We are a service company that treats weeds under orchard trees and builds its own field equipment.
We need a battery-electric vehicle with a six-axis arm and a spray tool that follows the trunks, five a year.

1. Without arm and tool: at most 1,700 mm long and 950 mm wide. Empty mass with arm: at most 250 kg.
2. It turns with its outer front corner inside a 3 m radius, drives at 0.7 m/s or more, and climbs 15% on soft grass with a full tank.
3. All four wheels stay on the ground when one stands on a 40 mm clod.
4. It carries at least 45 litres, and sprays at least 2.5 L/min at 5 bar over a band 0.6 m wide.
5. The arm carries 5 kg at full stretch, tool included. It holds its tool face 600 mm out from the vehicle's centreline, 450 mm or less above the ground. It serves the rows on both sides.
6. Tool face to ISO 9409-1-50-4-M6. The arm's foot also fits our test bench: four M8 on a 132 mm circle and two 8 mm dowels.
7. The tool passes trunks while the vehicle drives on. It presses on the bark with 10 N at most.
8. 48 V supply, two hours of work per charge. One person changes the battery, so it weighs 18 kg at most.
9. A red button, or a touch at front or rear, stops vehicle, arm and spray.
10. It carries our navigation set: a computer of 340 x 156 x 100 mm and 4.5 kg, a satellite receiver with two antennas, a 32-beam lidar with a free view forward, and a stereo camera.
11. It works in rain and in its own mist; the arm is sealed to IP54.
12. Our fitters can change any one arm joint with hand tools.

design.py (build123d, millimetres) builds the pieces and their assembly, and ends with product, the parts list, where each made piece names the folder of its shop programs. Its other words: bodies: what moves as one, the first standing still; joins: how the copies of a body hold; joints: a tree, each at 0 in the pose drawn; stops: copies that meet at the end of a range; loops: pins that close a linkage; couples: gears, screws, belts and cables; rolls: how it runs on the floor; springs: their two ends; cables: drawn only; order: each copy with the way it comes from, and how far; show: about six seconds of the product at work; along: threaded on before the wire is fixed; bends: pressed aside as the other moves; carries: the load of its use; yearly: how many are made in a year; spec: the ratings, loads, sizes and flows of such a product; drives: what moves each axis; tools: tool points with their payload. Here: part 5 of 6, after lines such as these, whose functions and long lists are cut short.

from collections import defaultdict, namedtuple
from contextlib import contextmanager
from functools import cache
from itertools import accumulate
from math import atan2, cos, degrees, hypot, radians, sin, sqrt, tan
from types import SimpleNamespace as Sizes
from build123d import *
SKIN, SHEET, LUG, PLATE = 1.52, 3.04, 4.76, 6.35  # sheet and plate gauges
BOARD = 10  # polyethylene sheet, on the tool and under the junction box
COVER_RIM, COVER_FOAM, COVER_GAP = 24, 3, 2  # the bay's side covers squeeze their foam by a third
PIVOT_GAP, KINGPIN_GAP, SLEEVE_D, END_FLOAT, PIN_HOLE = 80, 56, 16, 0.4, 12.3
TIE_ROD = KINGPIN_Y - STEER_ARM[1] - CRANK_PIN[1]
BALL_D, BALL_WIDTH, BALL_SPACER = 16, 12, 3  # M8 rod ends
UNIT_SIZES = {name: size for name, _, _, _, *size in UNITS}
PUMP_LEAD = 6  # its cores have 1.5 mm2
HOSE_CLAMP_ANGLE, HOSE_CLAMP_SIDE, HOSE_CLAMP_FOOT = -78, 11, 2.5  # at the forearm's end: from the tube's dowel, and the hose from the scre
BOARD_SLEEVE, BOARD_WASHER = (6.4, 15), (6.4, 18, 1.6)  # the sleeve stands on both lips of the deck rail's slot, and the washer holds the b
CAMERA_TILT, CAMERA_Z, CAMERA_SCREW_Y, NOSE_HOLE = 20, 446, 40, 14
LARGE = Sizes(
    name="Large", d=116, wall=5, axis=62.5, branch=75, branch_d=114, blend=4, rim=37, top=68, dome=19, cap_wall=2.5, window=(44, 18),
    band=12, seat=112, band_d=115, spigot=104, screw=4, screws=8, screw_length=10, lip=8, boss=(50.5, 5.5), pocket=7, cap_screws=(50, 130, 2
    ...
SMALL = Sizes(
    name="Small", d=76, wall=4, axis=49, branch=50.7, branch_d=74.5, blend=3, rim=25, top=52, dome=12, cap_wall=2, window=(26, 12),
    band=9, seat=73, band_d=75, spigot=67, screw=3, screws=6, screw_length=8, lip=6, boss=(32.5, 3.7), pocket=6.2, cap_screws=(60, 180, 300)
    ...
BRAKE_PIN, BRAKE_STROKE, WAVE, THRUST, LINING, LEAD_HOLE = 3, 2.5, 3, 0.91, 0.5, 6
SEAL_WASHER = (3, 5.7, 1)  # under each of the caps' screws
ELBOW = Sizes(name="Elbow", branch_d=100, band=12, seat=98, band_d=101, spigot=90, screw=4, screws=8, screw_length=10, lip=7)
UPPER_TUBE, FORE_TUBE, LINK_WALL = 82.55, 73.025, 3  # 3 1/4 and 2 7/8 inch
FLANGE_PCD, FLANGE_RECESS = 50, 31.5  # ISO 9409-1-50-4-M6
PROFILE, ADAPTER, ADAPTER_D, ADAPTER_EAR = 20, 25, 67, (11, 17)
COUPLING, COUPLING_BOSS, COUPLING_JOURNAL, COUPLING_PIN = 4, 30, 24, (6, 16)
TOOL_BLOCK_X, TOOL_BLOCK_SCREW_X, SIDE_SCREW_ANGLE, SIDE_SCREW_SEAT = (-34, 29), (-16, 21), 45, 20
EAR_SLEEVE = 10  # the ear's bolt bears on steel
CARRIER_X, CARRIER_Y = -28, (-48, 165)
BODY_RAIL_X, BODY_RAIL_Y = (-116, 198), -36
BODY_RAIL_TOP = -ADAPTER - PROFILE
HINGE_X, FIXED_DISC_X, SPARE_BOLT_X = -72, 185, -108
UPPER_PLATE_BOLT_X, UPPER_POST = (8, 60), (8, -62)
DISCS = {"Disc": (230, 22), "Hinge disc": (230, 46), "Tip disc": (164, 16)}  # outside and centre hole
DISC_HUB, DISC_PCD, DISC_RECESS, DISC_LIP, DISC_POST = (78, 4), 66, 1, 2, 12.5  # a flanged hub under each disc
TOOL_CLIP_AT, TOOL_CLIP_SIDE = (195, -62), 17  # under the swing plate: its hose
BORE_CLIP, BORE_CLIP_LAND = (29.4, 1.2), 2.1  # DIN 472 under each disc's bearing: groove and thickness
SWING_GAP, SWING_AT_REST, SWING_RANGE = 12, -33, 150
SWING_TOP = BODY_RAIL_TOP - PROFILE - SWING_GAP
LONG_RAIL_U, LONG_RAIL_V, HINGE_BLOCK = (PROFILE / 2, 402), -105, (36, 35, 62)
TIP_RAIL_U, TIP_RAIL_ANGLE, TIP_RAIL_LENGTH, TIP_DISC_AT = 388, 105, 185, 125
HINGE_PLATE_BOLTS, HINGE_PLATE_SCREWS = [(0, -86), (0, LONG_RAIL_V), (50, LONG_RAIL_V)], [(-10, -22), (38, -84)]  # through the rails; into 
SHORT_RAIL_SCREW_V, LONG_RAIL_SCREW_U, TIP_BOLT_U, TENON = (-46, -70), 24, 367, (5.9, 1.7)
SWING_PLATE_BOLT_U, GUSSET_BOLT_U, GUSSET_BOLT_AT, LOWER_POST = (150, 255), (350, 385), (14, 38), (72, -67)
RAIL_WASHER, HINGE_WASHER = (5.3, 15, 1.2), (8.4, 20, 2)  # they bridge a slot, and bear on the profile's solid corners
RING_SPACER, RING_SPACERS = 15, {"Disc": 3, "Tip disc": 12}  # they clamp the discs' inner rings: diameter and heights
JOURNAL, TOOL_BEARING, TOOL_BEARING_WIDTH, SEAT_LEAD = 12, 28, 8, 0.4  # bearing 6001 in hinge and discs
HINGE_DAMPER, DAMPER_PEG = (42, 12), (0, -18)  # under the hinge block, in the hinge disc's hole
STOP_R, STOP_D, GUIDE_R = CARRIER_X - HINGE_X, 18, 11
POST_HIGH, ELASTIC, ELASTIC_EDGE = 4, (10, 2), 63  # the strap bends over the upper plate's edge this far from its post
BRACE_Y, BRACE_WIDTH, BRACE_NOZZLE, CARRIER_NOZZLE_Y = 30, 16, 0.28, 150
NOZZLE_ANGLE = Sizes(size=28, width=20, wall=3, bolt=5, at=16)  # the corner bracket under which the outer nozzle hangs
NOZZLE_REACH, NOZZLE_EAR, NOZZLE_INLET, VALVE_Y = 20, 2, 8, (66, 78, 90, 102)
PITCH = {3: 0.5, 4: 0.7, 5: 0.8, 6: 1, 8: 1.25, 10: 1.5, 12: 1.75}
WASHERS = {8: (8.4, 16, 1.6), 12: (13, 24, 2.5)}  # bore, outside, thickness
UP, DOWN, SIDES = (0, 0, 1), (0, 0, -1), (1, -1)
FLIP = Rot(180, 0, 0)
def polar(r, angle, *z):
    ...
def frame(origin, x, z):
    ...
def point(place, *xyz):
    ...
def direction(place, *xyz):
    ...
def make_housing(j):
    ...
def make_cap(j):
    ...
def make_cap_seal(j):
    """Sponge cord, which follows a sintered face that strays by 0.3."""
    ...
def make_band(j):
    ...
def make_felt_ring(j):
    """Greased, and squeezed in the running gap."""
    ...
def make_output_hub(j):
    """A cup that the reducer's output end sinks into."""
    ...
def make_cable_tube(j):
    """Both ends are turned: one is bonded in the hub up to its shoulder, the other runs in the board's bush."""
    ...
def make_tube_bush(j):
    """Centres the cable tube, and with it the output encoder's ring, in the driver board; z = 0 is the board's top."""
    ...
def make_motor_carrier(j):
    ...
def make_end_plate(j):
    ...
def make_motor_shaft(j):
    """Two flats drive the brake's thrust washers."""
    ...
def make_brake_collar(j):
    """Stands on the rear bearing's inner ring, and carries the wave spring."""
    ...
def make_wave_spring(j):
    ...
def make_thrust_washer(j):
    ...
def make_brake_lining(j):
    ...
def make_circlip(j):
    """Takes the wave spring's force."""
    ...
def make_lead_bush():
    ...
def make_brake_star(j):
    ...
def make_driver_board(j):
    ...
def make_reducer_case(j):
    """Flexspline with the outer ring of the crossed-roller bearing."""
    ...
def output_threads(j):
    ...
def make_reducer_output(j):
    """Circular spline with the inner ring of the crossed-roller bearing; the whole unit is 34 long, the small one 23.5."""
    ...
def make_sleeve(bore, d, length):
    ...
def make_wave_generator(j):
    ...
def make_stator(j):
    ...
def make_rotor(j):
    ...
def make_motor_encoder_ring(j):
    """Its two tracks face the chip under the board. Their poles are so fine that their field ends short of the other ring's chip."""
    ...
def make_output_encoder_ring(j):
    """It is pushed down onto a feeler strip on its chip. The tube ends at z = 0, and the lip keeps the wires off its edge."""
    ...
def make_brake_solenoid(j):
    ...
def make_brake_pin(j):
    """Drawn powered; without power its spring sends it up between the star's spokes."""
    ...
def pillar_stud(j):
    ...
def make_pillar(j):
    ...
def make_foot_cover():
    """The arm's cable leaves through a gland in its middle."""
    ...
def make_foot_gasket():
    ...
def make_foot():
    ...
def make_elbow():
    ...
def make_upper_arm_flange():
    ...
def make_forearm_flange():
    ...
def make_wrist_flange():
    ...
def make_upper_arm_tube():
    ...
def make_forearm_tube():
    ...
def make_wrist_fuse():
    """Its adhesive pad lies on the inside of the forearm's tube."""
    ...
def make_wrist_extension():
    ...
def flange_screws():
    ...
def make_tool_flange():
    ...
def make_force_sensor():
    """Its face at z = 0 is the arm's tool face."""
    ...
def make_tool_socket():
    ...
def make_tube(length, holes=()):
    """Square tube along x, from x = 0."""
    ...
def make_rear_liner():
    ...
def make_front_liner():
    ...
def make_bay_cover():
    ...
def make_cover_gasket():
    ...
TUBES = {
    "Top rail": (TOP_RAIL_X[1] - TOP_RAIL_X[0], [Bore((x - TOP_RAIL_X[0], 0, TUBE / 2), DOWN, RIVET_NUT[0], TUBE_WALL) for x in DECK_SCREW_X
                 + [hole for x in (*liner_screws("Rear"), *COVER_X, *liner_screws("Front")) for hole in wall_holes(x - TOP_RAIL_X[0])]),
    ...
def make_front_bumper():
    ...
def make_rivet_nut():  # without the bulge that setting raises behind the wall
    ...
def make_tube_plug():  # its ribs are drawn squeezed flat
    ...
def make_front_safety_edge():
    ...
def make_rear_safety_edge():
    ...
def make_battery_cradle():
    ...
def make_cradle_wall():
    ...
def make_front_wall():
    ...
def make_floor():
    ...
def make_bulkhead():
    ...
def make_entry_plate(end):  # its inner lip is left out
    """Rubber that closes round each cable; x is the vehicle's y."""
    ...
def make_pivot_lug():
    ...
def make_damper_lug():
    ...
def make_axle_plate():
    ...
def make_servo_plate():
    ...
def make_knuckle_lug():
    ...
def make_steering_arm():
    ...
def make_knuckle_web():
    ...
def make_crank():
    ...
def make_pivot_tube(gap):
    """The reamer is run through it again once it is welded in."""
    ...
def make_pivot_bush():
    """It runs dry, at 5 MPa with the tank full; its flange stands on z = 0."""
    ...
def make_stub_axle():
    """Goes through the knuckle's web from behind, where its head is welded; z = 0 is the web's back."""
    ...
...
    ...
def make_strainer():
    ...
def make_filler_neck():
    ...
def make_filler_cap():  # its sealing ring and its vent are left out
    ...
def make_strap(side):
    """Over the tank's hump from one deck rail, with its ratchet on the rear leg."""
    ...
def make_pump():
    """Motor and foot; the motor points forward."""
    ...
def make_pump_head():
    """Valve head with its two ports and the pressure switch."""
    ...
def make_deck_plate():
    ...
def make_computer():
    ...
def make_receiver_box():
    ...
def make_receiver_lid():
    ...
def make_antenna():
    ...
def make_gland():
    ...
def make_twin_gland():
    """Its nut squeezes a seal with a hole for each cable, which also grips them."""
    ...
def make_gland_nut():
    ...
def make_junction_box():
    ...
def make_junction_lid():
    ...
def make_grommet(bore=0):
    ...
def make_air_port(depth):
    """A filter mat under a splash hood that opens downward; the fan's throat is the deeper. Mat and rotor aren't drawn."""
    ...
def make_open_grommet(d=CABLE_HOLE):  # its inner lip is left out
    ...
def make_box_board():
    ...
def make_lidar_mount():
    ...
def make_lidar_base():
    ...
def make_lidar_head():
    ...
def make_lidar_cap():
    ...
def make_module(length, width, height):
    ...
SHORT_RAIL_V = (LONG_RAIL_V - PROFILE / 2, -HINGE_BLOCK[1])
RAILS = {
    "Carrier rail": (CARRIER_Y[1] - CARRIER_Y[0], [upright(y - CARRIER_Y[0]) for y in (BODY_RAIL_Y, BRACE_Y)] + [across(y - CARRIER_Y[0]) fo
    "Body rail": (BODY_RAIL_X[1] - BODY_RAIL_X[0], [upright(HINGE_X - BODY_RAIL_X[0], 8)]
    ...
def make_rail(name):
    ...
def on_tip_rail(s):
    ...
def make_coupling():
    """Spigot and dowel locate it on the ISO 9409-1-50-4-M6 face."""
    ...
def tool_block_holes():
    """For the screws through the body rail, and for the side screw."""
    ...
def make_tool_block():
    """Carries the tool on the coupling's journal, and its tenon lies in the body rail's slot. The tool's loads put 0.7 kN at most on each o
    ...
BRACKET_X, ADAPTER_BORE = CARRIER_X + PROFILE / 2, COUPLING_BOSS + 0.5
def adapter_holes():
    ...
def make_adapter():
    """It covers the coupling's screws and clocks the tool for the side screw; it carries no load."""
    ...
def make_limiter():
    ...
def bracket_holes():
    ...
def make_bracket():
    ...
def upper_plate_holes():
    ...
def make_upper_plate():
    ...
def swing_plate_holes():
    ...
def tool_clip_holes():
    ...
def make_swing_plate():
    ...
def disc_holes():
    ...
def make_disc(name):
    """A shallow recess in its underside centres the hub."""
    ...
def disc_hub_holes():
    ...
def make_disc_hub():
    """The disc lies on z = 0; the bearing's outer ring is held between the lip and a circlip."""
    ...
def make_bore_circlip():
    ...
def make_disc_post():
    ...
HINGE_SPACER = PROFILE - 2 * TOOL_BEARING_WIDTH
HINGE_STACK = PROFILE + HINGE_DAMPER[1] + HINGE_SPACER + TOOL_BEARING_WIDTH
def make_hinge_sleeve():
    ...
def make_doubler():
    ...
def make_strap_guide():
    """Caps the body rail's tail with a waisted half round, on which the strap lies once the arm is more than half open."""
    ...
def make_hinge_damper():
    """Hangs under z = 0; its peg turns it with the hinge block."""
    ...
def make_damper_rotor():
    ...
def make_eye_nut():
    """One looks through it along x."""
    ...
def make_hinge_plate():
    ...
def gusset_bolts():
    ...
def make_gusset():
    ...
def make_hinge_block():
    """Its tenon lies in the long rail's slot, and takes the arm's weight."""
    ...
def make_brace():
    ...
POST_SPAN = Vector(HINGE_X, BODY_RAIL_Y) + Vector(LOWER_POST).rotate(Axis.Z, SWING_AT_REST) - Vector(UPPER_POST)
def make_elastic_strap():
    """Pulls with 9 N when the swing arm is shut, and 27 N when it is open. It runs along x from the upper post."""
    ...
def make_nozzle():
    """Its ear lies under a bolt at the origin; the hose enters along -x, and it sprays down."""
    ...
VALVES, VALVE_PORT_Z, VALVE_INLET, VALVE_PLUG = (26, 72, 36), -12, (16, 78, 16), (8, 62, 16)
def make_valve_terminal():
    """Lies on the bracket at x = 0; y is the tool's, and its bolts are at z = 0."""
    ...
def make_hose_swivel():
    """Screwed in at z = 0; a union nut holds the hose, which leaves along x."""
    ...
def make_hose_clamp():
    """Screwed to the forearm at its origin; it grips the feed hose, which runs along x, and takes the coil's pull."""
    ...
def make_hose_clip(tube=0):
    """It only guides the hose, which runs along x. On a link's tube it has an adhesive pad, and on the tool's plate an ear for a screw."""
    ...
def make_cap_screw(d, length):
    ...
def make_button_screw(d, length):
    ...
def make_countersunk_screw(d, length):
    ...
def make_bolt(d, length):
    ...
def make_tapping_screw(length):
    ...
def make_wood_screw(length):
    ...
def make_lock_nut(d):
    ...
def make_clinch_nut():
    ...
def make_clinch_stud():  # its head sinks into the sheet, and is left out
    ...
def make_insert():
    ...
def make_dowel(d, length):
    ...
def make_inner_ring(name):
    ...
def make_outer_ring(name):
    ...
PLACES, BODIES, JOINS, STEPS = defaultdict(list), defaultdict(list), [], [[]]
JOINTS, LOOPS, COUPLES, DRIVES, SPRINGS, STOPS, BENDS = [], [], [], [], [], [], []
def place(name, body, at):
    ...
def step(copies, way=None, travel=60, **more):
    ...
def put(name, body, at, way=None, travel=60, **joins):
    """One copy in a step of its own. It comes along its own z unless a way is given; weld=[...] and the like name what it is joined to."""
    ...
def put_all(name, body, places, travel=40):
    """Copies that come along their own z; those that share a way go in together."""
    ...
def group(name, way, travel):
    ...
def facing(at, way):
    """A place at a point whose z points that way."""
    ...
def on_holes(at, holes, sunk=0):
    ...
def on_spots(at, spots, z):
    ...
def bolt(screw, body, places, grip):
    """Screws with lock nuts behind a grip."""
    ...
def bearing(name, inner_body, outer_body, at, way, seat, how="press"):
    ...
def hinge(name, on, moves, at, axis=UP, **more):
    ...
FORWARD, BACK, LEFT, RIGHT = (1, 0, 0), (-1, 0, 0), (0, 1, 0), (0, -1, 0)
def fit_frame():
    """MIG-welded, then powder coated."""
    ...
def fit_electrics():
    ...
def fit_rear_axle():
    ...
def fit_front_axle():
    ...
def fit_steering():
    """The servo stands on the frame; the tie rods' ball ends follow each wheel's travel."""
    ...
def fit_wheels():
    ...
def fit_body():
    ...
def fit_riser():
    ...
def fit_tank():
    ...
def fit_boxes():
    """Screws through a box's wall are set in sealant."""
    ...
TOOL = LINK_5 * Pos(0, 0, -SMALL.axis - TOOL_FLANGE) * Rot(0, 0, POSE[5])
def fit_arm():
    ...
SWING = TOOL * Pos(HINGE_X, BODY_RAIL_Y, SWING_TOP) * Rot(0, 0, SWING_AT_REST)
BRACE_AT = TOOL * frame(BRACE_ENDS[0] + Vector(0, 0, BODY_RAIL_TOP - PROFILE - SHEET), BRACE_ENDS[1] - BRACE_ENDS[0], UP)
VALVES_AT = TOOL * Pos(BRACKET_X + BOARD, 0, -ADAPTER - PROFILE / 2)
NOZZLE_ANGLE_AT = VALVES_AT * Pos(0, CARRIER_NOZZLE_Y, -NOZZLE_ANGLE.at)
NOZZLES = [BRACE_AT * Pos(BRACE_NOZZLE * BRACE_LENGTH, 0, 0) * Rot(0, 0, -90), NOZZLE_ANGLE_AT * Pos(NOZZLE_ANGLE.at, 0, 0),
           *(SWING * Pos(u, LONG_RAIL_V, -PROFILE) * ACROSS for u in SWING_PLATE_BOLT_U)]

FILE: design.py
SWIVEL_AT = VALVES_AT * Pos(VALVE_INLET) * Rot(0, 0, 70)
SWING_CLIP = SWING * Pos(*TOOL_CLIP_AT, 0) * FLIP
HOSE_WAY = 45  # the swing arm's hoses come to the eye on the hinge's axis from this side
EYE_AT = TOOL * Pos(HINGE_X, BODY_RAIL_Y, SWING_TOP - HINGE_STACK - 2 * WASHERS[8][2]) * Rot(0, 0, HOSE_WAY) * FLIP


def lying(at, x, y, top, heading):
    """A tool rail that starts at x, y and runs at that heading."""
    return at * frame((x, y, top - PROFILE / 2), polar(1, heading + 90, 0), polar(1, heading, 0))


def fit_plate(piece, body, at, holes=(), blind=()):
    """Its limiters are pressed in from below, and its inserts pressed in hot, flush."""
    plate = put(piece, body, at)
    for hole in holes:
        put("Limiter", body, at * Pos(*hole.at[:2], 0), direction(at, *DOWN), 20, press=plate)
    for spot in on_holes(at, blind):
        put("Insert", body, spot, travel=15, press=plate)


def fit_disc(piece, name, holder, at):
    """A disc on its hub; at is the top of the hub's bearing."""
    down, face = direction(at, *DOWN), at * Pos(0, 0, DISC_LIP)
    with group(name, direction(at, *UP) if piece == "Tip disc" else down, 70):
        fit_plate(piece, name, face * Pos(0, 0, -DISC_RECESS), blind=disc_holes())
        with group(name + " hub", down, 30):
            hub = put("Disc hub", name, face)
            bearing("6001", holder, name, at * Pos(0, 0, -TOOL_BEARING_WIDTH), down, hub)
            put("Bore circlip", name, at * Pos(0, 0, -TOOL_BEARING_WIDTH - BORE_CLIP[1]), down, 20, snap=hub)
        put_all("Countersunk screw M4x10", name, on_holes(face, disc_hub_holes(), 0.07))  # with thread locker
    hinge(name, holder, name, at)


def washers(body, places):
    """Large washers on a rail; gives the places on top of them."""
    put_all("Rail washer", body, places, 70)
    return [at * Pos(0, 0, RAIL_WASHER[2]) for at in places]


def rail_bolt(screw, body, places, grip):
    """Screws with large washers and lock nuts behind a grip."""
    put_all(screw, body, places, int(screw.split("x")[-1]) + 10)
    put_all("Lock nut M5", body, washers(body, [at * Pos(0, 0, -grip) * FLIP for at in places]))


def fit_post(holder, at, spacers):
    """Holds an eye of the elastic strap."""
    for piece, high in [("Spacer 5x4", POST_HIGH), ("Strap washer", RAIL_WASHER[2]), ("Spacer 5x4", POST_HIGH)][:1 + spacers]:
        put(piece, holder, at)
        at *= Pos(0, 0, high)
    bolt(("Button screw M5x25", "Cap screw M5x30")[spacers - 1], holder, [at], BOARD + spacers * POST_HIGH + RAIL_WASHER[2])


def fit_nozzle(holder, at, screw, grip):
    put("Nozzle", holder, at, direction(at, *DOWN), 30)
    bolt(screw, holder, [at * Pos(0, 0, grip)], grip + NOZZLE_EAR)


def on_body_rail(x, z):
    return TOOL * Pos(x, BODY_RAIL_Y, z)


def fit_tool_body():
    """Gives the rubber stop and the strap's guide."""
    body, down, under = "tool", direction(TOOL, *DOWN), BODY_RAIL_TOP - PROFILE
    bracket = TOOL * frame((BRACKET_X, 0, 0), LEFT, FORWARD)
    put("Carrier rail", body, lying(TOOL, CARRIER_X, CARRIER_Y[0], -ADAPTER, 90))
    put("Button screw M5x55", body, *washers(body, [TOOL * Pos(CARRIER_X, BRACE_Y, -ADAPTER)]))
    with group("bracket", direction(bracket, *UP), 60):
        fit_plate("Bracket", body, bracket, bracket_holes())
    with group("valves", direction(TOOL, *FORWARD), 60):
        put("Valve terminal", body, VALVES_AT)
        put("Hose swivel", body, SWIVEL_AT, travel=20)
    put("Nozzle bracket", body, NOZZLE_ANGLE_AT, direction(TOOL, *FORWARD))
    rail_bolt("Cap screw M5x45", body, on_holes(bracket, bracket_holes(), -NOZZLE_ANGLE.wall), BOARD + PROFILE + NOZZLE_ANGLE.wall)
    fit_nozzle(body, NOZZLES[1], "Button screw M5x12", NOZZLE_ANGLE.wall)
    put("Spacer 5x20", body, TOOL * Pos(CARRIER_X, BRACE_Y, under), down, 40)
    with group("tool body", down, 60):
        rail = put("Body rail", body, lying(TOOL, BODY_RAIL_X[0], BODY_RAIL_Y, BODY_RAIL_TOP, 0))
        guide = put("Strap guide", body, on_body_rail(BODY_RAIL_X[0], BODY_RAIL_TOP - PROFILE / 2), direction(TOOL, *BACK), glue=rail)
        put("Tool block", body, TOOL * Pos(0, 0, under), direction(TOOL, *LEFT))
        put_all("Button screw M5x30", body, washers(body, [TOOL * facing((x, BODY_RAIL_Y - PROFILE / 2, under + PROFILE / 2), RIGHT) for x in TOOL_BLOCK_SCREW_X]))
        with group("upper plate", direction(TOOL, *UP), 60):
            fit_plate("Upper plate", body, TOOL * Pos(0, 0, BODY_RAIL_TOP), upper_plate_holes())
        put("Doubler", body, on_body_rail(0, under - SHEET), down)
        with group("brace", down, 40):
            put("Brace", body, BRACE_AT)
            fit_nozzle(body, NOZZLES[0], "Button screw M5x12", SHEET)
        bolt("Button screw M5x40", body, [on_body_rail(x, BODY_RAIL_TOP + BOARD) for x in UPPER_PLATE_BOLT_X], BOARD + PROFILE + SHEET)
        fit_post(body, TOOL * Pos(*UPPER_POST, BODY_RAIL_TOP + BOARD), 2)
        rail_bolt("Button screw M5x60", body, [on_body_rail(SPARE_BOLT_X, under - SHEET) * FLIP], PROFILE + SHEET)
        put("Cap screw M5x55", body, *washers(body, [on_body_rail(FIXED_DISC_X, BODY_RAIL_TOP)]))
        put("Disc post", body, on_body_rail(FIXED_DISC_X, under) * FLIP)
        fit_disc("Disc", "fixed disc", body, on_body_rail(FIXED_DISC_X, under - DISC_POST))
        ring = on_body_rail(FIXED_DISC_X, under - DISC_POST - TOOL_BEARING_WIDTH) * FLIP
        put("Spacer 5x3", body, ring)
        put("Lock nut M5", body, ring * Pos(0, 0, RING_SPACERS["Disc"]))
    put("Lock nut M5", body, TOOL * Pos(CARRIER_X, BRACE_Y, under - SHEET) * FLIP)
    with group("adapter", direction(TOOL, *UP), 40):
        put("Adapter", body, TOOL)
        put_all("Wood screw 3x10", body, on_holes(TOOL, adapter_holes()[:1], 0.05))
    put("Spacer 5x21", body, on_body_rail(CARRIER_X, -ADAPTER), travel=40)
    put("Cap screw M5x85", body, *washers(body, [on_body_rail(CARRIER_X, -COUPLING)]), travel=100)
    stop = put("Rubber stop", body, on_body_rail(CARRIER_X, SWING_TOP), down)
    put("Lock nut M5", body, on_body_rail(CARRIER_X, SWING_TOP) * FLIP)
    return stop, guide


def fit_swing_arm():
    """Gives the hinge plate."""
    body, swing, up, down = "tool", "swing arm", direction(TOOL, *UP), direction(TOOL, *DOWN)
    with group(swing, down, 80):
        hub = put("Hinge block", swing, SWING * Pos(0, 0, -PROFILE))
        bearing("6001", body, swing, SWING * Pos(0, 0, -TOOL_BEARING_WIDTH), up, hub)
        put("Spacer 12x4", body, SWING * Pos(0, 0, TOOL_BEARING_WIDTH - PROFILE), down)
        bearing("6001", body, swing, SWING * Pos(0, 0, -PROFILE), down, hub)
        put("Long rail", swing, lying(SWING, LONG_RAIL_U[0], LONG_RAIL_V, 0, 0), direction(SWING, *RIGHT))
        put("Short rail", swing, lying(SWING, 0, SHORT_RAIL_V[0], 0, 90), down)
        sides = [facing((-PROFILE / 2, v, -PROFILE / 2), BACK) for v in SHORT_RAIL_SCREW_V] + [facing((LONG_RAIL_SCREW_U, LONG_RAIL_V - PROFILE / 2, -PROFILE / 2), RIGHT)]
        put_all("Button screw M5x30", swing, washers(swing, [SWING * at for at in sides]))
        plate = put("Hinge plate", swing, SWING)
        put_all("Button screw M5x12", swing, on_spots(SWING, HINGE_PLATE_SCREWS, SHEET))
        bolt("Button screw M5x35", swing, washers(swing, [at * FLIP for at in on_spots(SWING, HINGE_PLATE_BOLTS, -PROFILE)]), SHEET + PROFILE + RAIL_WASHER[2])
        rail_bolt("Button screw M5x30", swing, [SWING * facing((TIP_BOLT_U, LONG_RAIL_V - PROFILE / 2, -PROFILE / 2), RIGHT)], PROFILE)
        put("Tip rail", swing, lying(SWING, *on_tip_rail(0), 0, TIP_RAIL_ANGLE), down)
        put("Gusset", swing, SWING)
        rail_bolt("Button screw M5x35", swing, on_spots(SWING, gusset_bolts(), SHEET), SHEET + PROFILE)
        with group("swing plate", up, 60):
            fit_plate("Swing plate", swing, SWING, swing_plate_holes(), tool_clip_holes())
            put("Tool clip", swing, SWING_CLIP, travel=30)
            put_all("Button screw M4x8", swing, on_holes(SWING, tool_clip_holes(), -HOSE_CLAMP_FOOT))  # with thread locker
        for at in NOZZLES[2:]:
            fit_nozzle(swing, at, "Button screw M5x40", BOARD + PROFILE)
        fit_post(swing, SWING * Pos(*LOWER_POST, BOARD), 1)
    tip, ring = SWING * Pos(*on_tip_rail(TIP_DISC_AT), 0), DISC_POST + TOOL_BEARING_WIDTH
    put("Disc post", swing, tip)
    fit_disc("Tip disc", "tip disc", swing, tip * Pos(0, 0, ring))
    put("Spacer 5x12", swing, tip * Pos(0, 0, ring))
    top = ring + RING_SPACERS["Tip disc"]
    rail_bolt("Cap screw M5x60", swing, [tip * Pos(0, 0, top)], top + PROFILE)
    return plate

def fit_tool():
    """Built on the bench. It takes 100 N from a trunk or against its stops, and 40 N up or down at its tip, through metal all the way to the flange."""
    body, swing, down = "tool", "swing arm", direction(TOOL, *DOWN)
    with group("coupling", down, 30):
        put("Dowel 6x16", body, TOOL * Pos(0, FLANGE_PCD / 2, 5 - COUPLING_PIN[1]), press=put("Coupling", body, TOOL))
    put_all("Cap screw M6x12", body, [at * FLIP for at in on_spots(TOOL, flange_screws(), -COUPLING)])
    with group("spray tool", down, 80):
        stop, guide = fit_tool_body()
        put("Hinge washer", body, on_body_rail(HINGE_X, BODY_RAIL_TOP))
        put("Cap screw M8x90", body, on_body_rail(HINGE_X, BODY_RAIL_TOP + HINGE_WASHER[2]), travel=100)
        put("Hinge sleeve", body, on_body_rail(HINGE_X, BODY_RAIL_TOP - PROFILE - SHEET) * FLIP, travel=80)
        plate, under = fit_swing_arm(), SWING * Pos(0, 0, -PROFILE)
        # One way only: it lets a trunk open the arm freely, and the strap shut it in a second, with 0.3 J left for the stop
        step([place("Hinge damper", swing, under), place("Damper rotor", body, under)], down)
        put("Spacer 12x4", body, under * Pos(0, 0, -HINGE_DAMPER[1]) * FLIP)
        fit_disc("Hinge disc", "hinge disc", body, SWING * Pos(0, 0, TOOL_BEARING_WIDTH - HINGE_STACK))
        for k in range(2):  # they keep the eye nut clear of the hub's circlip
            put("Washer M8", body, SWING * Pos(0, 0, -HINGE_STACK - k * WASHERS[8][2]) * FLIP)
        put("Eye nut", body, EYE_AT)  # with thread locker
        at = TOOL * frame((*UPPER_POST, BODY_RAIL_TOP + BOARD), POST_SPAN, UP)
        strap = place("Elastic strap", body, at)
        step([strap], in_place="opened")  # its eyes are stretched over the washers
    # It draws the journal against the block's bore, which holds 60 N m by friction, and is a cross pin beyond that
    side, = on_holes(TOOL * Pos(0, 0, BODY_RAIL_TOP - PROFILE), tool_block_holes()[-1:])
    put("Washer M8", body, side, travel=30)
    put("Cap screw M8x30", body, side * Pos(0, 0, WASHERS[8][2]), travel=40)
    hinge("tool hinge", body, swing, SWING, DOWN, range=[0, SWING_RANGE])
    STOPS.extend({"joint": "tool hinge", "at": angle, "between": [plate, stop]} for angle in (0, SWING_RANGE))
    # From 100 degrees on the strap bends round its guide, which keeps it at least 16 from the hinge, on the closing side
    SPRINGS.append({"copy": strap, "from": [body, point(at, 0, 0, ELASTIC[1] / 2)], "to": [swing, point(SWING, *LOWER_POST, BOARD + ELASTIC[1] / 2)]})
    BENDS.append([strap, guide])


for stage in (fit_frame, fit_electrics, fit_rear_axle, fit_front_axle, fit_steering, fit_body, fit_wheels, fit_riser, fit_tank, fit_boxes, fit_arm, fit_tool):
    stage()


def copies(name, piece):
    return [at * piece for at in PLACES[name]]


if __name__ == "__main__":
    assembly = Compound(children=[
        *copies("Top rail", make_tube(*TUBES["Top rail"])),  # Top rail
        *copies("Cross tube", make_tube(*TUBES["Cross tube"])),  # Cross tube
        *copies("Post", make_tube(*TUBES["Post"])),  # Post
        *copies("Lower rail", make_tube(*TUBES["Lower rail"])),  # Lower rail
        *copies("Pivot lug", make_pivot_lug()),  # Pivot lug
        *copies("Floor", make_floor()),  # Floor
        *copies("Bulkhead", make_bulkhead()),  # Bulkhead
        *copies("Servo plate", make_servo_plate()),  # Servo plate
        *copies("Battery cradle", make_battery_cradle()),  # Battery cradle
        *copies("Cradle wall", make_cradle_wall()),  # Cradle wall
        *copies("Front wall", make_front_wall()),  # Front wall
        *copies("Rear stay", make_tube(*TUBES["Rear stay"])),  # Rear stay
        *copies("Rear bumper", make_tube(*TUBES["Rear bumper"])),  # Rear bumper
        *copies("Hanger", make_tube(*TUBES["Hanger"])),  # Hanger
        *copies("Front stay", make_tube(*TUBES["Front stay"])),  # Front stay
        *copies("Front bumper", make_front_bumper()),  # Front bumper
        *copies("Rear entry plate", make_entry_plate("Rear")),  # Rear entry plate
        *copies("Front entry plate", make_entry_plate("Front")),  # Front entry plate
        *copies("Rivet nut", make_rivet_nut()),  # Rivet nut
        *copies("Tube plug", make_tube_plug()),  # Tube plug
        *copies("Rear safety edge", make_rear_safety_edge()),  # Rear safety edge
        *copies("Front safety edge", make_front_safety_edge()),  # Front safety edge
        *copies("Arm controller", make_unit(*UNIT_SIZES["Arm controller"])),  # Arm controller
        *copies("Cap screw M4x8", make_cap_screw(4, 8)),  # Cap screw M4x8
        *copies("Motor driver", make_unit(*UNIT_SIZES["Motor driver"])),  # Motor driver
        *copies("Vehicle controller", make_unit(*UNIT_SIZES["Vehicle controller"])),  # Vehicle controller
        *copies("Converter 24 V", make_unit(*UNIT_SIZES["Converter 24 V"])),  # Converter 24 V
        *copies("Converter 12 V", make_unit(*UNIT_SIZES["Converter 12 V"])),  # Converter 12 V
        *copies("Main fuse", make_unit(*UNIT_SIZES["Main fuse"])),  # Main fuse
        *copies("Contactor", make_unit(*UNIT_SIZES["Contactor"])),  # Contactor
        *copies("Precharge unit", make_unit(*UNIT_SIZES["Precharge unit"])),  # Precharge unit
        *copies("Bay cover", make_bay_cover()),  # Bay cover
        *copies("Cover gasket", make_cover_gasket()),  # Cover gasket
        *copies("Cap screw M5x16", make_cap_screw(5, 16)),  # Cap screw M5x16
        *copies("Battery", make_battery()),  # Battery
        *copies("Battery panel", make_battery_panel()),  # Battery panel
        *copies("Button screw M4x12", make_button_screw(4, 12)),  # Button screw M4x12
        *copies("Button screw M6x12", make_button_screw(6, 12)),  # Button screw M6x12
        *copies("Transaxle", make_transaxle()),  # Transaxle
        *copies("Half shaft", make_half_shaft()),  # Half shaft
        *copies("Axle plate", make_axle_plate()),  # Axle plate
        *copies("Swing arm", make_tube(*TUBES["Swing arm"])),  # Swing arm
        *copies("Damper lug", make_damper_lug()),  # Damper lug
        *copies("Pivot tube", make_pivot_tube(PIVOT_GAP)),  # Pivot tube
        *copies("Pivot bush", make_pivot_bush()),  # Pivot bush
        *copies("Pivot sleeve", make_sleeve(12.1, SLEEVE_D, PIVOT_GAP)),  # Pivot sleeve
        *copies("Cap screw M8x25", make_cap_screw(8, 25)),  # Cap screw M8x25
        *copies("Pivot bolt", make_bolt(12, 120)),  # Pivot bolt
        *copies("Washer M12", make_sleeve(*WASHERS[12])),  # Washer M12
        *copies("Lock nut M12", make_lock_nut(12)),  # Lock nut M12
        *copies("Damper body", make_damper_body("rear")),  # Damper body
        *copies("Damper rod", make_damper_rod("rear")),  # Damper rod
        *copies("Coil spring", make_coil_spring("rear")),  # Coil spring
        *copies("Damper bolt", make_bolt(12, 70)),  # Damper bolt
        *copies("Axle beam", make_tube(*TUBES["Axle beam"])),  # Axle beam
        *copies("Kingpin tube", make_pivot_tube(KINGPIN_GAP)),  # Kingpin tube
        *copies("Kingpin sleeve", make_sleeve(12.1, SLEEVE_D, KINGPIN_GAP)),  # Kingpin sleeve
        *copies("Knuckle web", make_knuckle_web()),  # Knuckle web
        *copies("Knuckle lug", make_knuckle_lug()),  # Knuckle lug
        *copies("Steering arm", make_steering_arm()),  # Steering arm
        *copies("Stub axle", make_stub_axle()),  # Stub axle
        *copies("Hub collar", make_hub_collar()),  # Hub collar
        *copies("Front hub", make_front_hub()),  # Front hub
        *copies("Bearing 6203 inner ring", make_inner_ring("6203")),  # Bearing 6203 inner ring
        *copies("Bearing 6203 outer ring", make_outer_ring("6203")),  # Bearing 6203 outer ring
        *copies("Hub spacer", make_hub_spacer()),  # Hub spacer
        *copies("Hub washer", make_sleeve(13, 22, 2.5)),  # Hub washer
        *copies("Kingpin", make_bolt(12, 90)),  # Kingpin
        *copies("Front damper body", make_damper_body("front")),  # Front damper body
        *copies("Front damper rod", make_damper_rod("front")),  # Front damper rod
        *copies("Front coil spring", make_coil_spring("front")),  # Front coil spring
        *copies("Steering servo", make_steering_servo()),  # Steering servo
        *copies("Servo shaft", make_servo_shaft()),  # Servo shaft
        *copies("Cap screw M6x16", make_cap_screw(6, 16)),  # Cap screw M6x16
        *copies("Crank", make_crank()),  # Crank
        *copies("Bolt M8x35", make_bolt(8, 35)),  # Bolt M8x35
        *copies("Spacer 8x3", make_sleeve(8.2, 11, BALL_SPACER)),  # Spacer 8x3
        *copies("Tie rod", make_tie_rod()),  # Tie rod
        *copies("Rod end ball", make_rod_end_ball()),  # Rod end ball
        *copies("Lock nut M8", make_lock_nut(8)),  # Lock nut M8
        *copies("Rear liner", make_rear_liner()),  # Rear liner
        *copies("Cap screw M5x12", make_cap_screw(5, 12)),  # Cap screw M5x12
        *copies("Front liner", make_front_liner()),  # Front liner
        *copies("Deck", make_deck()),  # Deck
        *copies("Tail", make_tail()),  # Tail
        *copies("Nose", make_nose()),  # Nose
        *copies("Small grommet", make_open_grommet(NOSE_HOLE)),  # Small grommet
        *copies("Sealing grommet", make_grommet(PUMP_LEAD)),  # Sealing grommet
        *copies("Open grommet", make_open_grommet()),  # Open grommet
        *copies("Arm socket", make_arm_socket()),  # Arm socket
        *copies("Ring nut", make_ring_nut()),  # Ring nut
        *copies("Grille", make_grille()),  # Grille
        *copies("Insert", make_insert()),  # Insert
        *copies("Cap screw M4x6", make_cap_screw(4, 6)),  # Cap screw M4x6
        *copies("Tail lamp", make_tail_lamp()),  # Tail lamp
        *copies("Lock nut M10", make_lock_nut(10)),  # Lock nut M10
        *copies("Master switch", make_master_switch()),  # Master switch
        *copies("Stop button", make_stop_button()),  # Stop button
        *copies("Deck rail", make_deck_rail()),  # Deck rail
        *copies("T-nut", make_t_nut()),  # T-nut
        *copies("Rail end", make_rail_end()),  # Rail end
        *copies("Left skirt", make_left_skirt()),  # Left skirt
        *copies("Clinch nut", make_clinch_nut()),  # Clinch nut
        *copies("Clinch stud", make_clinch_stud()),  # Clinch stud
        *copies("Left trim", make_left_trim()),  # Left trim
        *copies("Left vent", make_left_vent()),  # Left vent
        *copies("Tapping screw 4.2x9.5", make_tapping_screw(9.5)),  # Tapping screw 4.2x9.5
        *copies("Button screw M4x8", make_button_screw(4, 8)),  # Button screw M4x8
        *copies("Right skirt", make_right_skirt()),  # Right skirt
        *copies("Right trim", make_right_trim()),  # Right trim
        *copies("Right vent", make_right_vent()),  # Right vent
        *copies("Camera bracket", make_camera_bracket()),  # Camera bracket
        *copies("Stereo camera", make_stereo_camera()),  # Stereo camera
        *copies("Inner rim", make_inner_rim()),  # Inner rim
        *copies("Tyre", make_tyre()),  # Tyre
        *copies("Outer rim", make_outer_rim()),  # Outer rim
        *copies("Tyre valve", make_tyre_valve()),  # Tyre valve
        *copies("Bolt M8x16", make_bolt(8, 16)),  # Bolt M8x16
        *copies("Bolt M10x20", make_bolt(10, 20)),  # Bolt M10x20
        *copies("Riser", make_riser()),  # Riser
        *copies("Corner bracket", make_corner_bracket()),  # Corner bracket
        *copies("Nozzle bracket", make_corner_bracket(**vars(NOZZLE_ANGLE))),  # Nozzle bracket
        *copies("Arm plate", make_arm_plate()),  # Arm plate
        *copies("Countersunk screw M6x20", make_countersunk_screw(6, 20)),  # Countersunk screw M6x20
        *copies("Dowel", make_dowel(8, 20)),  # Dowel
        *copies("Tank", make_tank()),  # Tank
        *copies("Strainer", make_strainer()),  # Strainer
        *copies("Well nut", make_well_nut()),  # Well nut
        *copies("Filler gasket", make_filler_gasket()),  # Filler gasket
        *copies("Filler neck", make_filler_neck()),  # Filler neck
        *copies("Cap screw M4x16", make_cap_screw(4, 16)),  # Cap screw M4x16
        *copies("Filler cap", make_filler_cap()),  # Filler cap
        *copies("Drain plug", make_drain_plug()),  # Drain plug
        *copies("Pump", make_pump()),  # Pump
        *copies("Pump head", make_pump_head()),  # Pump head
        *copies("Cap screw M4x30", make_cap_screw(4, 30)),  # Cap screw M4x30
        *copies("Strap", make_strap(-1)),  # Strap
        *copies("Left strap", make_strap(1)),  # Left strap
        *copies("Button screw M6x10", make_button_screw(6, 10)),  # Button screw M6x10
        *copies("Deck plate", make_deck_plate()),  # Deck plate
        *copies("Computer", make_computer()),  # Computer
        *copies("Lock nut M5", make_lock_nut(5)),  # Lock nut M5
        *copies("Receiver box", make_receiver_box()),  # Receiver box
        *copies("Cap screw M4x10", make_cap_screw(4, 10)),  # Cap screw M4x10
        *copies("Satellite receiver", make_module(70, 90, 28)),  # Satellite receiver
        *copies("Inertial unit", make_module(42, 42, 22)),  # Inertial unit
        *copies("Gland", make_gland()),  # Gland
        *copies("Receiver lid", make_receiver_lid()),  # Receiver lid
        *copies("Antenna", make_antenna()),  # Antenna
        *copies("Box board", make_box_board()),  # Box board
        *copies("Spacer 6x10", make_sleeve(*BOARD_SLEEVE, BOARD)),  # Spacer 6x10
        *copies("Board washer", make_sleeve(*BOARD_WASHER)),  # Board washer
        *copies("Junction box", make_junction_box()),  # Junction box
        *copies("Cap screw M5x20", make_cap_screw(5, 20)),  # Cap screw M5x20
        *copies("Blind grommet", make_grommet()),  # Blind grommet
        *copies("Twin gland", make_twin_gland()),  # Twin gland
        *copies("Gland nut", make_gland_nut()),  # Gland nut
        *copies("Filter fan", make_air_port(27)),  # Filter fan
        *copies("Cap screw M4x12", make_cap_screw(4, 12)),  # Cap screw M4x12
        *copies("Lock nut M4", make_lock_nut(4)),  # Lock nut M4
        *copies("Vent filter", make_air_port(3)),  # Vent filter
        *copies("Vision computer", make_module(110, 110, 72)),  # Vision computer
        *copies("Router", make_module(132, 96, 44)),  # Router
        *copies("Box converter", make_module(30, 64, 22)),  # Box converter
        *copies("Button screw M6x20", make_button_screw(6, 20)),  # Button screw M6x20
        *copies("Junction lid", make_junction_lid()),  # Junction lid
        *copies("Lidar mount", make_lidar_mount()),  # Lidar mount
        *copies("Lidar base", make_lidar_base()),  # Lidar base
        *copies("Lidar head", make_lidar_head()),  # Lidar head
        *copies("Lidar cap", make_lidar_cap()),  # Lidar cap
        *copies("Foot", make_foot()),  # Foot
        *copies("Foot gasket", make_foot_gasket()),  # Foot gasket
        *copies("Foot cover", make_foot_cover()),  # Foot cover
        *copies("Countersunk screw M3x12", make_countersunk_screw(3, 12)),  # Countersunk screw M3x12
        *copies("Cap screw M8x30", make_cap_screw(8, 30)),  # Cap screw M8x30
        *copies("Large housing", make_housing(LARGE)),  # Large housing
        *copies("Large motor carrier", make_motor_carrier(LARGE)),  # Large motor carrier
        *copies("Dowel 3x8", make_dowel(3, 8)),  # Dowel 3x8
        *copies("Bearing 6805 inner ring", make_inner_ring("6805")),  # Bearing 6805 inner ring
        *copies("Bearing 6805 outer ring", make_outer_ring("6805")),  # Bearing 6805 outer ring
        *copies("Large stator", make_stator(LARGE)),  # Large stator
        *copies("Large motor shaft", make_motor_shaft(LARGE)),  # Large motor shaft
        *copies("Large rotor", make_rotor(LARGE)),  # Large rotor
        *copies("Large end plate", make_end_plate(LARGE)),  # Large end plate
        *copies("Lead bush", make_lead_bush()),  # Lead bush
        *copies("Large pillar", make_pillar(LARGE)),  # Large pillar
        *copies("Large brake solenoid", make_brake_solenoid(LARGE)),  # Large brake solenoid
        *copies("Large brake pin", make_brake_pin(LARGE)),  # Large brake pin
        *copies("Large brake collar", make_brake_collar(LARGE)),  # Large brake collar
        *copies("Large wave spring", make_wave_spring(LARGE)),  # Large wave spring
        *copies("Large brake star", make_brake_star(LARGE)),  # Large brake star
        *copies("Large brake lining", make_brake_lining(LARGE)),  # Large brake lining
        *copies("Large thrust washer", make_thrust_washer(LARGE)),  # Large thrust washer
        *copies("Large circlip", make_circlip(LARGE)),  # Large circlip
        *copies("Large motor encoder ring", make_motor_encoder_ring(LARGE)),  # Large motor encoder ring
        *copies("Large wave generator", make_wave_generator(LARGE)),  # Large wave generator
        *copies("Large reducer case", make_reducer_case(LARGE)),  # Large reducer case
        *copies("Large reducer output", make_reducer_output(LARGE)),  # Large reducer output
        *copies("Cap screw M4x35", make_cap_screw(4, 35)),  # Cap screw M4x35
        *copies("Large output hub", make_output_hub(LARGE)),  # Large output hub
        *copies("Large cable tube", make_cable_tube(LARGE)),  # Large cable tube
        *copies("Large felt ring", make_felt_ring(LARGE)),  # Large felt ring
        *copies("Countersunk screw M4x10", make_countersunk_screw(4, 10)),  # Countersunk screw M4x10
        *copies("Large band", make_band(LARGE)),  # Large band
        *copies("Upper arm tube", make_upper_arm_tube()),  # Upper arm tube
        *copies("Upper arm flange", make_upper_arm_flange()),  # Upper arm flange
        *copies("Dowel 4x6", make_dowel(4, 6)),  # Dowel 4x6
        *copies("Upper arm clip", make_hose_clip(UPPER_TUBE)),  # Upper arm clip
        *copies("Elbow", make_elbow()),  # Elbow
        *copies("Forearm tube", make_forearm_tube()),  # Forearm tube
        *copies("Wrist fuse", make_wrist_fuse()),  # Wrist fuse
        *copies("Forearm flange", make_forearm_flange()),  # Forearm flange
        *copies("Wrist flange", make_wrist_flange()),  # Wrist flange
        *copies("Forearm clip", make_hose_clip(FORE_TUBE)),  # Forearm clip
        *copies("Hose clamp", make_hose_clamp()),  # Hose clamp
        *copies("Elbow band", make_band(ELBOW)),  # Elbow band
        *copies("Small housing", make_housing(SMALL)),  # Small housing
        *copies("Small motor carrier", make_motor_carrier(SMALL)),  # Small motor carrier
        *copies("Bearing 6803 inner ring", make_inner_ring("6803")),  # Bearing 6803 inner ring
        *copies("Bearing 6803 outer ring", make_outer_ring("6803")),  # Bearing 6803 outer ring
        *copies("Small stator", make_stator(SMALL)),  # Small stator
        *copies("Small motor shaft", make_motor_shaft(SMALL)),  # Small motor shaft
        *copies("Small rotor", make_rotor(SMALL)),  # Small rotor
        *copies("Small end plate", make_end_plate(SMALL)),  # Small end plate
        *copies("Small pillar", make_pillar(SMALL)),  # Small pillar
        *copies("Small brake solenoid", make_brake_solenoid(SMALL)),  # Small brake solenoid
        *copies("Small brake pin", make_brake_pin(SMALL)),  # Small brake pin
        *copies("Small brake collar", make_brake_collar(SMALL)),  # Small brake collar
        *copies("Small wave spring", make_wave_spring(SMALL)),  # Small wave spring
        *copies("Small brake star", make_brake_star(SMALL)),  # Small brake star
        *copies("Small brake lining", make_brake_lining(SMALL)),  # Small brake lining
        *copies("Small thrust washer", make_thrust_washer(SMALL)),  # Small thrust washer
        *copies("Small circlip", make_circlip(SMALL)),  # Small circlip
        *copies("Small motor encoder ring", make_motor_encoder_ring(SMALL)),  # Small motor encoder ring
        *copies("Small wave generator", make_wave_generator(SMALL)),  # Small wave generator
        *copies("Small reducer case", make_reducer_case(SMALL)),  # Small reducer case
        *copies("Small reducer output", make_reducer_output(SMALL)),  # Small reducer output
        *copies("Cap screw M3x30", make_cap_screw(3, 30)),  # Cap screw M3x30
        *copies("Small output hub", make_output_hub(SMALL)),  # Small output hub
        *copies("Small cable tube", make_cable_tube(SMALL)),  # Small cable tube
        *copies("Cap screw M3x10", make_cap_screw(3, 10)),  # Cap screw M3x10
        *copies("Small felt ring", make_felt_ring(SMALL)),  # Small felt ring
        *copies("Countersunk screw M3x8", make_countersunk_screw(3, 8)),  # Countersunk screw M3x8
        *copies("Small band", make_band(SMALL)),  # Small band
        *copies("Wrist extension", make_wrist_extension()),  # Wrist extension
        *copies("Tool flange", make_tool_flange()),  # Tool flange
        *copies("Force sensor", make_force_sensor()),  # Force sensor
        *copies("Tool converter", make_module(12, 20, 9)),  # Tool converter
        *copies("Tool socket", make_tool_socket()),  # Tool socket
        *copies("Large driver board", make_driver_board(LARGE)),  # Large driver board
        *copies("Large tube bush", make_tube_bush(LARGE)),  # Large tube bush
        *copies("Cap screw M3x8", make_cap_screw(3, 8)),  # Cap screw M3x8
        *copies("Large output encoder ring", make_output_encoder_ring(LARGE)),  # Large output encoder ring
        *copies("Large cap seal", make_cap_seal(LARGE)),  # Large cap seal
        *copies("Large cap", make_cap(LARGE)),  # Large cap
        *copies("Sealing washer", make_sleeve(*SEAL_WASHER)),  # Sealing washer
        *copies("Cap screw M3x12", make_cap_screw(3, 12)),  # Cap screw M3x12
        *copies("Small driver board", make_driver_board(SMALL)),  # Small driver board
        *copies("Small tube bush", make_tube_bush(SMALL)),  # Small tube bush
        *copies("Small output encoder ring", make_output_encoder_ring(SMALL)),  # Small output encoder ring
        *copies("Small cap seal", make_cap_seal(SMALL)),  # Small cap seal
        *copies("Small cap", make_cap(SMALL)),  # Small cap
        *copies("Coupling", make_coupling()),  # Coupling
        *copies("Dowel 6x16", make_dowel(6, 16)),  # Dowel 6x16
        *copies("Cap screw M6x12", make_cap_screw(6, 12)),  # Cap screw M6x12
        *copies("Adapter", make_adapter()),  # Adapter
        *copies("Wood screw 3x10", make_wood_screw(10)),  # Wood screw 3x10
        *copies("Bracket", make_bracket()),  # Bracket
        *copies("Limiter", make_limiter()),  # Limiter
        *copies("Carrier rail", make_rail("Carrier rail")),  # Carrier rail
        *copies("Rail washer", make_sleeve(*RAIL_WASHER)),  # Rail washer
        *copies("Button screw M5x55", make_button_screw(5, 55)),  # Button screw M5x55
        *copies("Nozzle", make_nozzle()),  # Nozzle
        *copies("Button screw M5x30", make_button_screw(5, 30)),  # Button screw M5x30
        *copies("Valve terminal", make_valve_terminal()),  # Valve terminal
        *copies("Hose swivel", make_hose_swivel()),  # Hose swivel
        *copies("Cap screw M5x45", make_cap_screw(5, 45)),  # Cap screw M5x45
        *copies("Spacer 5x20", make_sleeve(5.2, 15, PROFILE)),  # Spacer 5x20
        *copies("Body rail", make_rail("Body rail")),  # Body rail
        *copies("Strap guide", make_strap_guide()),  # Strap guide
        *copies("Tool block", make_tool_block()),  # Tool block
        *copies("Upper plate", make_upper_plate()),  # Upper plate
        *copies("Doubler", make_doubler()),  # Doubler
        *copies("Brace", make_brace()),  # Brace
        *copies("Button screw M5x12", make_button_screw(5, 12)),  # Button screw M5x12
        *copies("Button screw M5x40", make_button_screw(5, 40)),  # Button screw M5x40
        *copies("Spacer 5x4", make_sleeve(5.2, 8, 4)),  # Spacer 5x4
        *copies("Strap washer", make_sleeve(5.3, 24, 1.2)),  # Strap washer
        *copies("Cap screw M5x30", make_cap_screw(5, 30)),  # Cap screw M5x30
        *copies("Button screw M5x60", make_button_screw(5, 60)),  # Button screw M5x60
        *copies("Cap screw M5x55", make_cap_screw(5, 55)),  # Cap screw M5x55
        *copies("Disc post", make_disc_post()),  # Disc post
        *copies("Disc", make_disc("Disc")),  # Disc
        *copies("Disc hub", make_disc_hub()),  # Disc hub
        *copies("Bearing 6001 inner ring", make_inner_ring("6001")),  # Bearing 6001 inner ring
        *copies("Bearing 6001 outer ring", make_outer_ring("6001")),  # Bearing 6001 outer ring
        *copies("Bore circlip", make_bore_circlip()),  # Bore circlip
        *copies("Spacer 5x3", make_sleeve(5.2, RING_SPACER, RING_SPACERS["Disc"])),  # Spacer 5x3
        *copies("Spacer 5x21", make_sleeve(5.2, EAR_SLEEVE, ADAPTER - COUPLING)),  # Spacer 5x21
        *copies("Cap screw M5x85", make_cap_screw(5, 85)),  # Cap screw M5x85
        *copies("Rubber stop", make_sleeve(5.3, STOP_D, SWING_GAP - SHEET)),  # Rubber stop
        *copies("Hinge washer", make_sleeve(*HINGE_WASHER)),  # Hinge washer
        *copies("Cap screw M8x90", make_cap_screw(8, 90)),  # Cap screw M8x90

        *copies("Hinge sleeve", make_hinge_sleeve()),  # Hinge sleeve
        *copies("Hinge block", make_hinge_block()),  # Hinge block
        *copies("Spacer 12x4", make_sleeve(JOURNAL + 0.1, 16, HINGE_SPACER)),  # Spacer 12x4
        *copies("Long rail", make_rail("Long rail")),  # Long rail
        *copies("Short rail", make_rail("Short rail")),  # Short rail
        *copies("Hinge plate", make_hinge_plate()),  # Hinge plate
        *copies("Button screw M5x35", make_button_screw(5, 35)),  # Button screw M5x35
        *copies("Tip rail", make_rail("Tip rail")),  # Tip rail
        *copies("Gusset", make_gusset()),  # Gusset
        *copies("Swing plate", make_swing_plate()),  # Swing plate
        *copies("Tool clip", make_hose_clip()),  # Tool clip
        *copies("Button screw M5x25", make_button_screw(5, 25)),  # Button screw M5x25
        *copies("Tip disc", make_disc("Tip disc")),  # Tip disc
        *copies("Spacer 5x12", make_sleeve(5.2, RING_SPACER, RING_SPACERS["Tip disc"])),  # Spacer 5x12
        *copies("Cap screw M5x60", make_cap_screw(5, 60)),  # Cap screw M5x60
        *copies("Hinge damper", make_hinge_damper()),  # Hinge damper
        *copies("Damper rotor", make_damper_rotor()),  # Damper rotor
        *copies("Hinge disc", make_disc("Hinge disc")),  # Hinge disc
        *copies("Washer M8", make_sleeve(*WASHERS[8])),  # Washer M8
        *copies("Eye nut", make_eye_nut()),  # Eye nut
        *copies("Elastic strap", make_elastic_strap()),  # Elastic strap
    ])


def made(material, finish, *names, **more):
    return {name: {"folder": name.lower().replace(" ", "_"), "material": material, "finish": finish, **more} for name in names}


def bought(what, finish, grams, *names, threads=(), **more):
    return {name: {"bought": what, "finish": finish, "grams": grams, **({"threads": list(threads)} if threads else {}), **more} for name in names}


def female(holes):
    return [{"male": False, "d": h.tap, "pitch": h.fine or PITCH[h.tap], "from": list(h.at), "to": list(Vector(h.at) + Vector(h.along) * h.tap_depth)} for h in holes]


def thread(male, d, pitch, start, end):
    return {"male": male, "d": d, "pitch": pitch, "from": [0, 0, start], "to": [0, 0, end]}


def standard(name):
    """The shop's name for a screw, nut or bearing."""
    kind, _, size = name.rpartition(" ")
    norm = {"Cap screw": "ISO4762", "Button screw": "ISO7380", "Countersunk screw": "ISO10642", "Bolt": "ISO4017", "Lock nut": "ISO10511", "Tapping screw": "TAPPING", "Wood screw": "WOOD",
            "Washer": "ISO7089", "Dowel": "ISO2338"}
    return f"{norm[kind]} {size}" if kind in norm else f"BEARING {name.split()[1]}" if name.startswith("Bearing") else None


def joint_pieces(j, size, motor, grams):
    def both(*names):
        return [f"{j.name} {name}" for name in names]

    reducer, motor = f"strain wave reducer size {size}, 100:1, with crossed-roller bearing", "frameless brushless motor " + motor
    solenoid = f"spring-applied brake pin solenoid {j.solenoid[1]} mm, 48 V 2 W"
    ring = f"magnetic nonius encoder ring {j.ring} mm, 32 and 31 pole pairs, poles of {j.pole} mm"
    return {
        **made("aluminium A356", "#6b6866 paint", *both("housing")),
        **made("PA12", "#86c5d6 plastic", *both("cap")),
        **made("rubber EPDM", "black rubber", *both("band")),
        **made("felt", "black fabric", *both("felt ring")),
        **made(ALUMINIUM, "aluminium", *both("output hub", "cable tube", "motor carrier", "end plate")),
        **made("acetal (POM)", "white plastic", *both("tube bush")),
        **made("steel C45", "blackened steel", *both("motor shaft", "brake collar")),
        **made("stainless steel 304", "stainless steel", *both("brake star")),
        **made("stainless spring steel 301", "stainless steel", *both("thrust washer")),
        **made("FR4", "green", *both("driver board")),
        **bought(reducer, "steel", grams[0], *both("reducer case")),
        **bought(reducer, "steel", grams[1], *both("reducer output"), threads=female(output_threads(j))),
        **bought(reducer, "steel", grams[2], *both("wave generator")),
        **bought(motor, "copper", grams[3], *both("stator")),
        **bought(motor, "steel", grams[4], *both("rotor")),
        **bought(solenoid, "zinc steel", grams[5], *both("brake solenoid"), threads=[thread(True, 4, 0.7, 0, -5)]),
        **bought(solenoid, "steel", 0.6, *both("brake pin")),
        **bought(f"multi-turn wave spring {j.spring[0]} mm, {2 * WAVE} free, {j.spring[1]} N at {WAVE}", "stainless steel", 3, *both("wave spring"), material="stainless spring steel 301"),
        **bought(f"organic friction washer {j.bearing[0]} x {j.spring[0]} x {LINING} for slip clutches, friction 0.4", "#4a3b2c plastic", 0.3, *both("brake lining")),
        **bought(f"circlip DIN 471 {j.shaft_end} x {j.circlip[1]}", "blackened steel", 1, *both("circlip"), material="spring steel", flexible=True),
        **bought(f"ring of closed-cell EPDM sponge cord {j.seal[1]}, bore {round(2.08 * j.seal[0] - j.seal[1])}", "black rubber", 0.5, *both("cap seal"), material="foam"),
        **bought(f"{ring}, on a steel hub, bore {j.shaft_end}", "steel", grams[6], *both("motor encoder ring")),
        **bought(f"{ring}, on a spring clip hub, bore {j.journal}", "black plastic", grams[7], *both("output encoder ring")),
        **bought(f"hexagon pillar M3 x {j.pillar}, male and female", "brass", 4, *both("pillar"),
                 threads=[thread(True, 3, 0.5, 0, -pillar_stud(j)), thread(False, 3, 0.5, j.pillar, j.pillar - 7)]),
    }


ALUMINIUM, STEEL, WHITE, BLACK = "aluminium 6061-T6", "mild steel S235", "#f0efea paint", "black paint"
TRANSAXLE = "transaxle: brushless motor 48 V 800 W with encoder and power-off brake, 78:1 gearbox and differential"
SERVO, ROD = "steering servo actuator 48 V 150 W with worm gearbox and encoder", f"tie rod {TIE_ROD} mm with two M8 ball rod ends"
# The springs balance the vehicle at the drawn height with 35 litres in its tank: 660 N at each rear damper, 255 N at each front one.
# With the tank full they carry 750 and 290 N, and stand 3 and 4 further in. They reach their bump stops at 2060 and 830 N, 2.7 and 2.9 times that;
# a brake stop with the tank full (510 N in front) leaves 15 of the stroke.
REAR_DAMPER = "coil-over damper with bump stops and sleeved eyes, 199 mm long, stroke 42, two rates 28 and 65 N/mm, preload 180 N"
FRONT_DAMPER = "coil-over damper with bump stops and sleeved eyes, 202 mm long, stroke 51, two rates 8.7 and 21 N/mm, preload 80 N"
HINGE_BRAKE = "one-way rotary disc damper 42 mm for a 12 mm shaft, 0.6 Nm at 20 rpm"
PUMP, LIDAR, PACK = "diaphragm pump 12 V 60 W, 4 L/min, 7 bar, with pressure switch and adjustable bypass valve", "lidar, 32 beams, 24 V 12 W", "lithium battery pack 48 V 30 Ah in a steel case, with protection board, thermistor, 100 A fuse and touch-proof plug"
PIECES = {
    **made(STEEL, BLACK, *TUBES, "Front bumper", "Battery cradle", "Cradle wall", "Floor", "Bulkhead", "Pivot lug", "Damper lug", "Axle plate", "Servo plate", "Pivot tube", "Kingpin tube"),
    **made("structural steel S355", BLACK, "Knuckle web", "Knuckle lug", "Steering arm", "Crank"),
    **made("steel C45", BLACK, "Stub axle"),
    **made("acetal (POM)", "black plastic", "Pivot bush"),
    **made("steel C45", "zinc steel", "Hub collar", "Hub spacer"),
    **made(ALUMINIUM, "black anodised aluminium", "Front hub"),
    **made("steel DC01", WHITE, "Deck", "Tail", "Nose", "Left skirt", "Right skirt"),
    **made("steel DC01", "#26272a paint", "Left trim", "Right trim"),
    **made("steel DC01", "#9a9696 paint", "Left vent", "Right vent"),
    **made("steel DC01", "#26272a paint", "Rear liner", "Front liner", "Bay cover", "Camera bracket"),
    **made("acetal (POM)", "black plastic", "Grille"),
    **made("aluminium 6063-T6", "aluminium", "Deck rail", "Riser", *RAILS),
    **made("PA12", "black plastic", "Rail end", "Lidar mount"),
    **made("PA12", "light grey plastic", "Strap guide"),
    **made("stainless steel 303", "stainless steel", "Hinge sleeve", "Disc post"),
    **made("stainless steel 304", "stainless steel", "Doubler"),
    **made("aluminium 5052-H32", "black anodised aluminium", "Deck plate"),
    **made("HDPE", "#ecebe2 plastic", "Tank"),
    # These stand in the spray: UV-stabilised marine-grade HDPE sheet, coloured through in the tan of fibreboard
    **made("HDPE", "#d2a276 plastic", "Bracket", "Upper plate", "Swing plate", *DISCS, "Adapter", "Box board"),
    **made(ALUMINIUM, "aluminium", "Arm plate", "Foot", "Upper arm tube", "Forearm tube", "Upper arm flange", "Forearm flange", "Wrist flange", "Tool flange",
           "Hinge plate", "Gusset", "Brace", "Hinge block", "Tool block", "Coupling", "Disc hub", "Foot cover"),
    **made(ALUMINIUM, "#6b6866 paint", "Wrist extension"),
    **made("aluminium A356", "#6b6866 paint", "Elbow"),
    **made("rubber EPDM", "black rubber", "Elbow band", "Foot gasket"),
    # Rated torque: the reducer's limit of mean torque, which the motor's x 100 x 0.75 reaches
    **joint_pieces(LARGE, 25, "76 x 30 mm, 48 V 450 W, 1.45 Nm", (560, 610, 140, 580, 145, 12, 24, 14)),
    **joint_pieces(SMALL, 14, "44 x 16 mm, 48 V 60 W, 0.18 Nm", (190, 175, 45, 110, 25, 3, 11, 6)),
    **made(STEEL, BLACK, "Front wall"),
    **{name: {"bought": standard(name), "finish": "stainless steel"} for name in PLACES if standard(name)},
    **{f"Cap screw M{j.screw}x{j.reducer_screw}": {"bought": f"ISO4762 M{j.screw}x{j.reducer_screw}", "finish": "blackened steel"} for j in (LARGE, SMALL)},
    "Dowel": {"bought": "ISO2338 8x20"},
    "Insert": {"bought": "INSERT M4x5"},
    "Clinch nut": {"bought": "CLINCH M4", "finish": "zinc steel"},
    "Clinch stud": {"bought": "STUD M4x10", "finish": WHITE},
    **bought("hexagon bolt with shank, ISO 4014 M12 x 70", "zinc steel", 76, "Damper bolt", threads=[thread(True, 12, 1.75, -40, -70)]),
    **bought("hexagon bolt with shank, ISO 4014 M12 x 120", "zinc steel", 120, "Pivot bolt", threads=[thread(True, 12, 1.75, -90, -120)]),
    **bought("hexagon bolt with shank, ISO 4014 M12 x 90", "zinc steel", 94, "Kingpin", threads=[thread(True, 12, 1.75, -60, -90)]),
    **bought(f"hardened and ground stainless sleeve 12.1 x {SLEEVE_D} x {PIVOT_GAP}", "stainless steel", 54, "Pivot sleeve", material="stainless steel 420"),
    **bought(f"hardened and ground stainless sleeve 12.1 x {SLEEVE_D} x {KINGPIN_GAP}", "stainless steel", 38, "Kingpin sleeve", material="stainless steel 420"),
    **bought(f"self-adhesive EPDM foam strip {COVER_RIM} x {COVER_FOAM}, closed cell, four lengths", "black rubber", 12, "Cover gasket", material="foam"),
    **bought("cable entry plate with nine membranes, IP65", "black rubber", 25, "Rear entry plate", material="rubber EPDM"),
    **bought("cable entry plate with five membranes, IP65", "black rubber", 25, "Front entry plate", material="rubber EPDM"),
    **bought("knurled rivet nut M5, flush", "zinc steel", 2, "Rivet nut", threads=[thread(False, 5, 0.8, 8, 0)]),
    **bought("well nut M4, EPDM with a brass thread", "black rubber", 1, "Well nut", material="rubber EPDM", threads=[thread(False, 4, 0.7, -5, -12)]),
    **bought(f"grommet bush for a {LEAD_HOLE} mm hole", "black rubber", 0.2, "Lead bush", material="rubber EPDM"),
    "Gland": {"bought": "GLAND M12", "finish": "white plastic"},
    **bought("rubber safety edge 28 x 22 with contact strip, rear", "#1c1f24 rubber", 300, "Rear safety edge", material="rubber EPDM"),
    **bought("rubber safety edge 34 x 60 with contact strip, front", "#1c1f24 rubber", 650, "Front safety edge", material="rubber EPDM"),
    **bought("ribbed plug for 1 1/2 inch square tube", "black plastic", 8, "Tube plug", material="LDPE"),
    **bought("lugged tyre 16 x 5 - 8 with tube, 400 mm across", "black rubber", 3800, "Tyre", material="rubber NR"),
    **bought("8 inch split rim, deep half", BLACK, 1700, "Inner rim", material=STEEL),
    **bought("8 inch split rim, shallow half", BLACK, 1100, "Outer rim", material=STEEL),
    **bought("angled tyre valve with cap", "chrome", 14, "Tyre valve"),
    **bought(TRANSAXLE, BLACK, 13000, "Transaxle", threads=female(axle_threads())),
    **bought(TRANSAXLE, "blackened steel", 2100, "Half shaft", threads=female(wheel_threads(15))),
    **bought(SERVO, BLACK, 2600, "Steering servo", threads=female(servo_threads())),
    **bought(SERVO, "steel", 350, "Servo shaft", threads=female(crank_threads())),
    **bought(ROD, "zinc steel", 130, "Tie rod"),
    **bought(ROD, "steel", 9, "Rod end ball"),
    **bought(REAR_DAMPER, BLACK, 330, "Damper body"),
    **bought(REAR_DAMPER, "#b3161c paint", 200, "Damper rod"),
    **bought(REAR_DAMPER, "#b3161c paint", 305, "Coil spring", material="spring steel"),
    **bought(FRONT_DAMPER, BLACK, 330, "Front damper body"),
    **bought(FRONT_DAMPER, "#b3161c paint", 200, "Front damper rod"),
    **bought(FRONT_DAMPER, "#b3161c paint", 225, "Front coil spring", material="spring steel"),
    **bought("washer 13 x 22 x 2.5", "zinc steel", 5, "Hub washer"),
    **bought(PACK, "#b5600f paint", 15000, "Battery", threads=female(battery_threads() + panel_threads())),
    **bought(PACK, "black plastic", 400, "Battery panel"),
    **bought("arm controller for direct current: logic 24 V 20 W, power stage 48 V 600 W with a soft-start switch, power limit and a 15 A fuse in its output", "grey paint", 4300, "Arm controller"),
    **bought("two-channel brushless motor driver 48 V 20 A, three times that at the peak, logic 24 V 3 W", "aluminium", 650, "Motor driver"),
    **bought("vehicle controller with CAN, two-channel safety relay with speed monitor, and a 30 A output, 24 V 5 W", "grey plastic", 250, "Vehicle controller"),
    **bought("DC converter 48 V to 24 V 240 W", "aluminium", 400, "Converter 24 V"),
    **bought("DC converter 48 V to 12 V 360 W", "aluminium", 600, "Converter 12 V"),
    **bought("DC converter 24 V to 12 V 30 W", "aluminium", 70, "Box converter"),
    **bought("contactor 48 V 100 A with mirror contact, coil 24 V", "black plastic", 350, "Contactor"),
    **bought("precharge unit 48 V: relay, coil 24 V, and resistor 22 ohm 50 W", "aluminium", 90, "Precharge unit"),
    **bought("panel socket with plug, IP67, two poles 48 V 20 A and CAN, thread M22 x 1", "black plastic", 60, "Arm socket", threads=[thread(True, 22, 1, 0, -14)]),
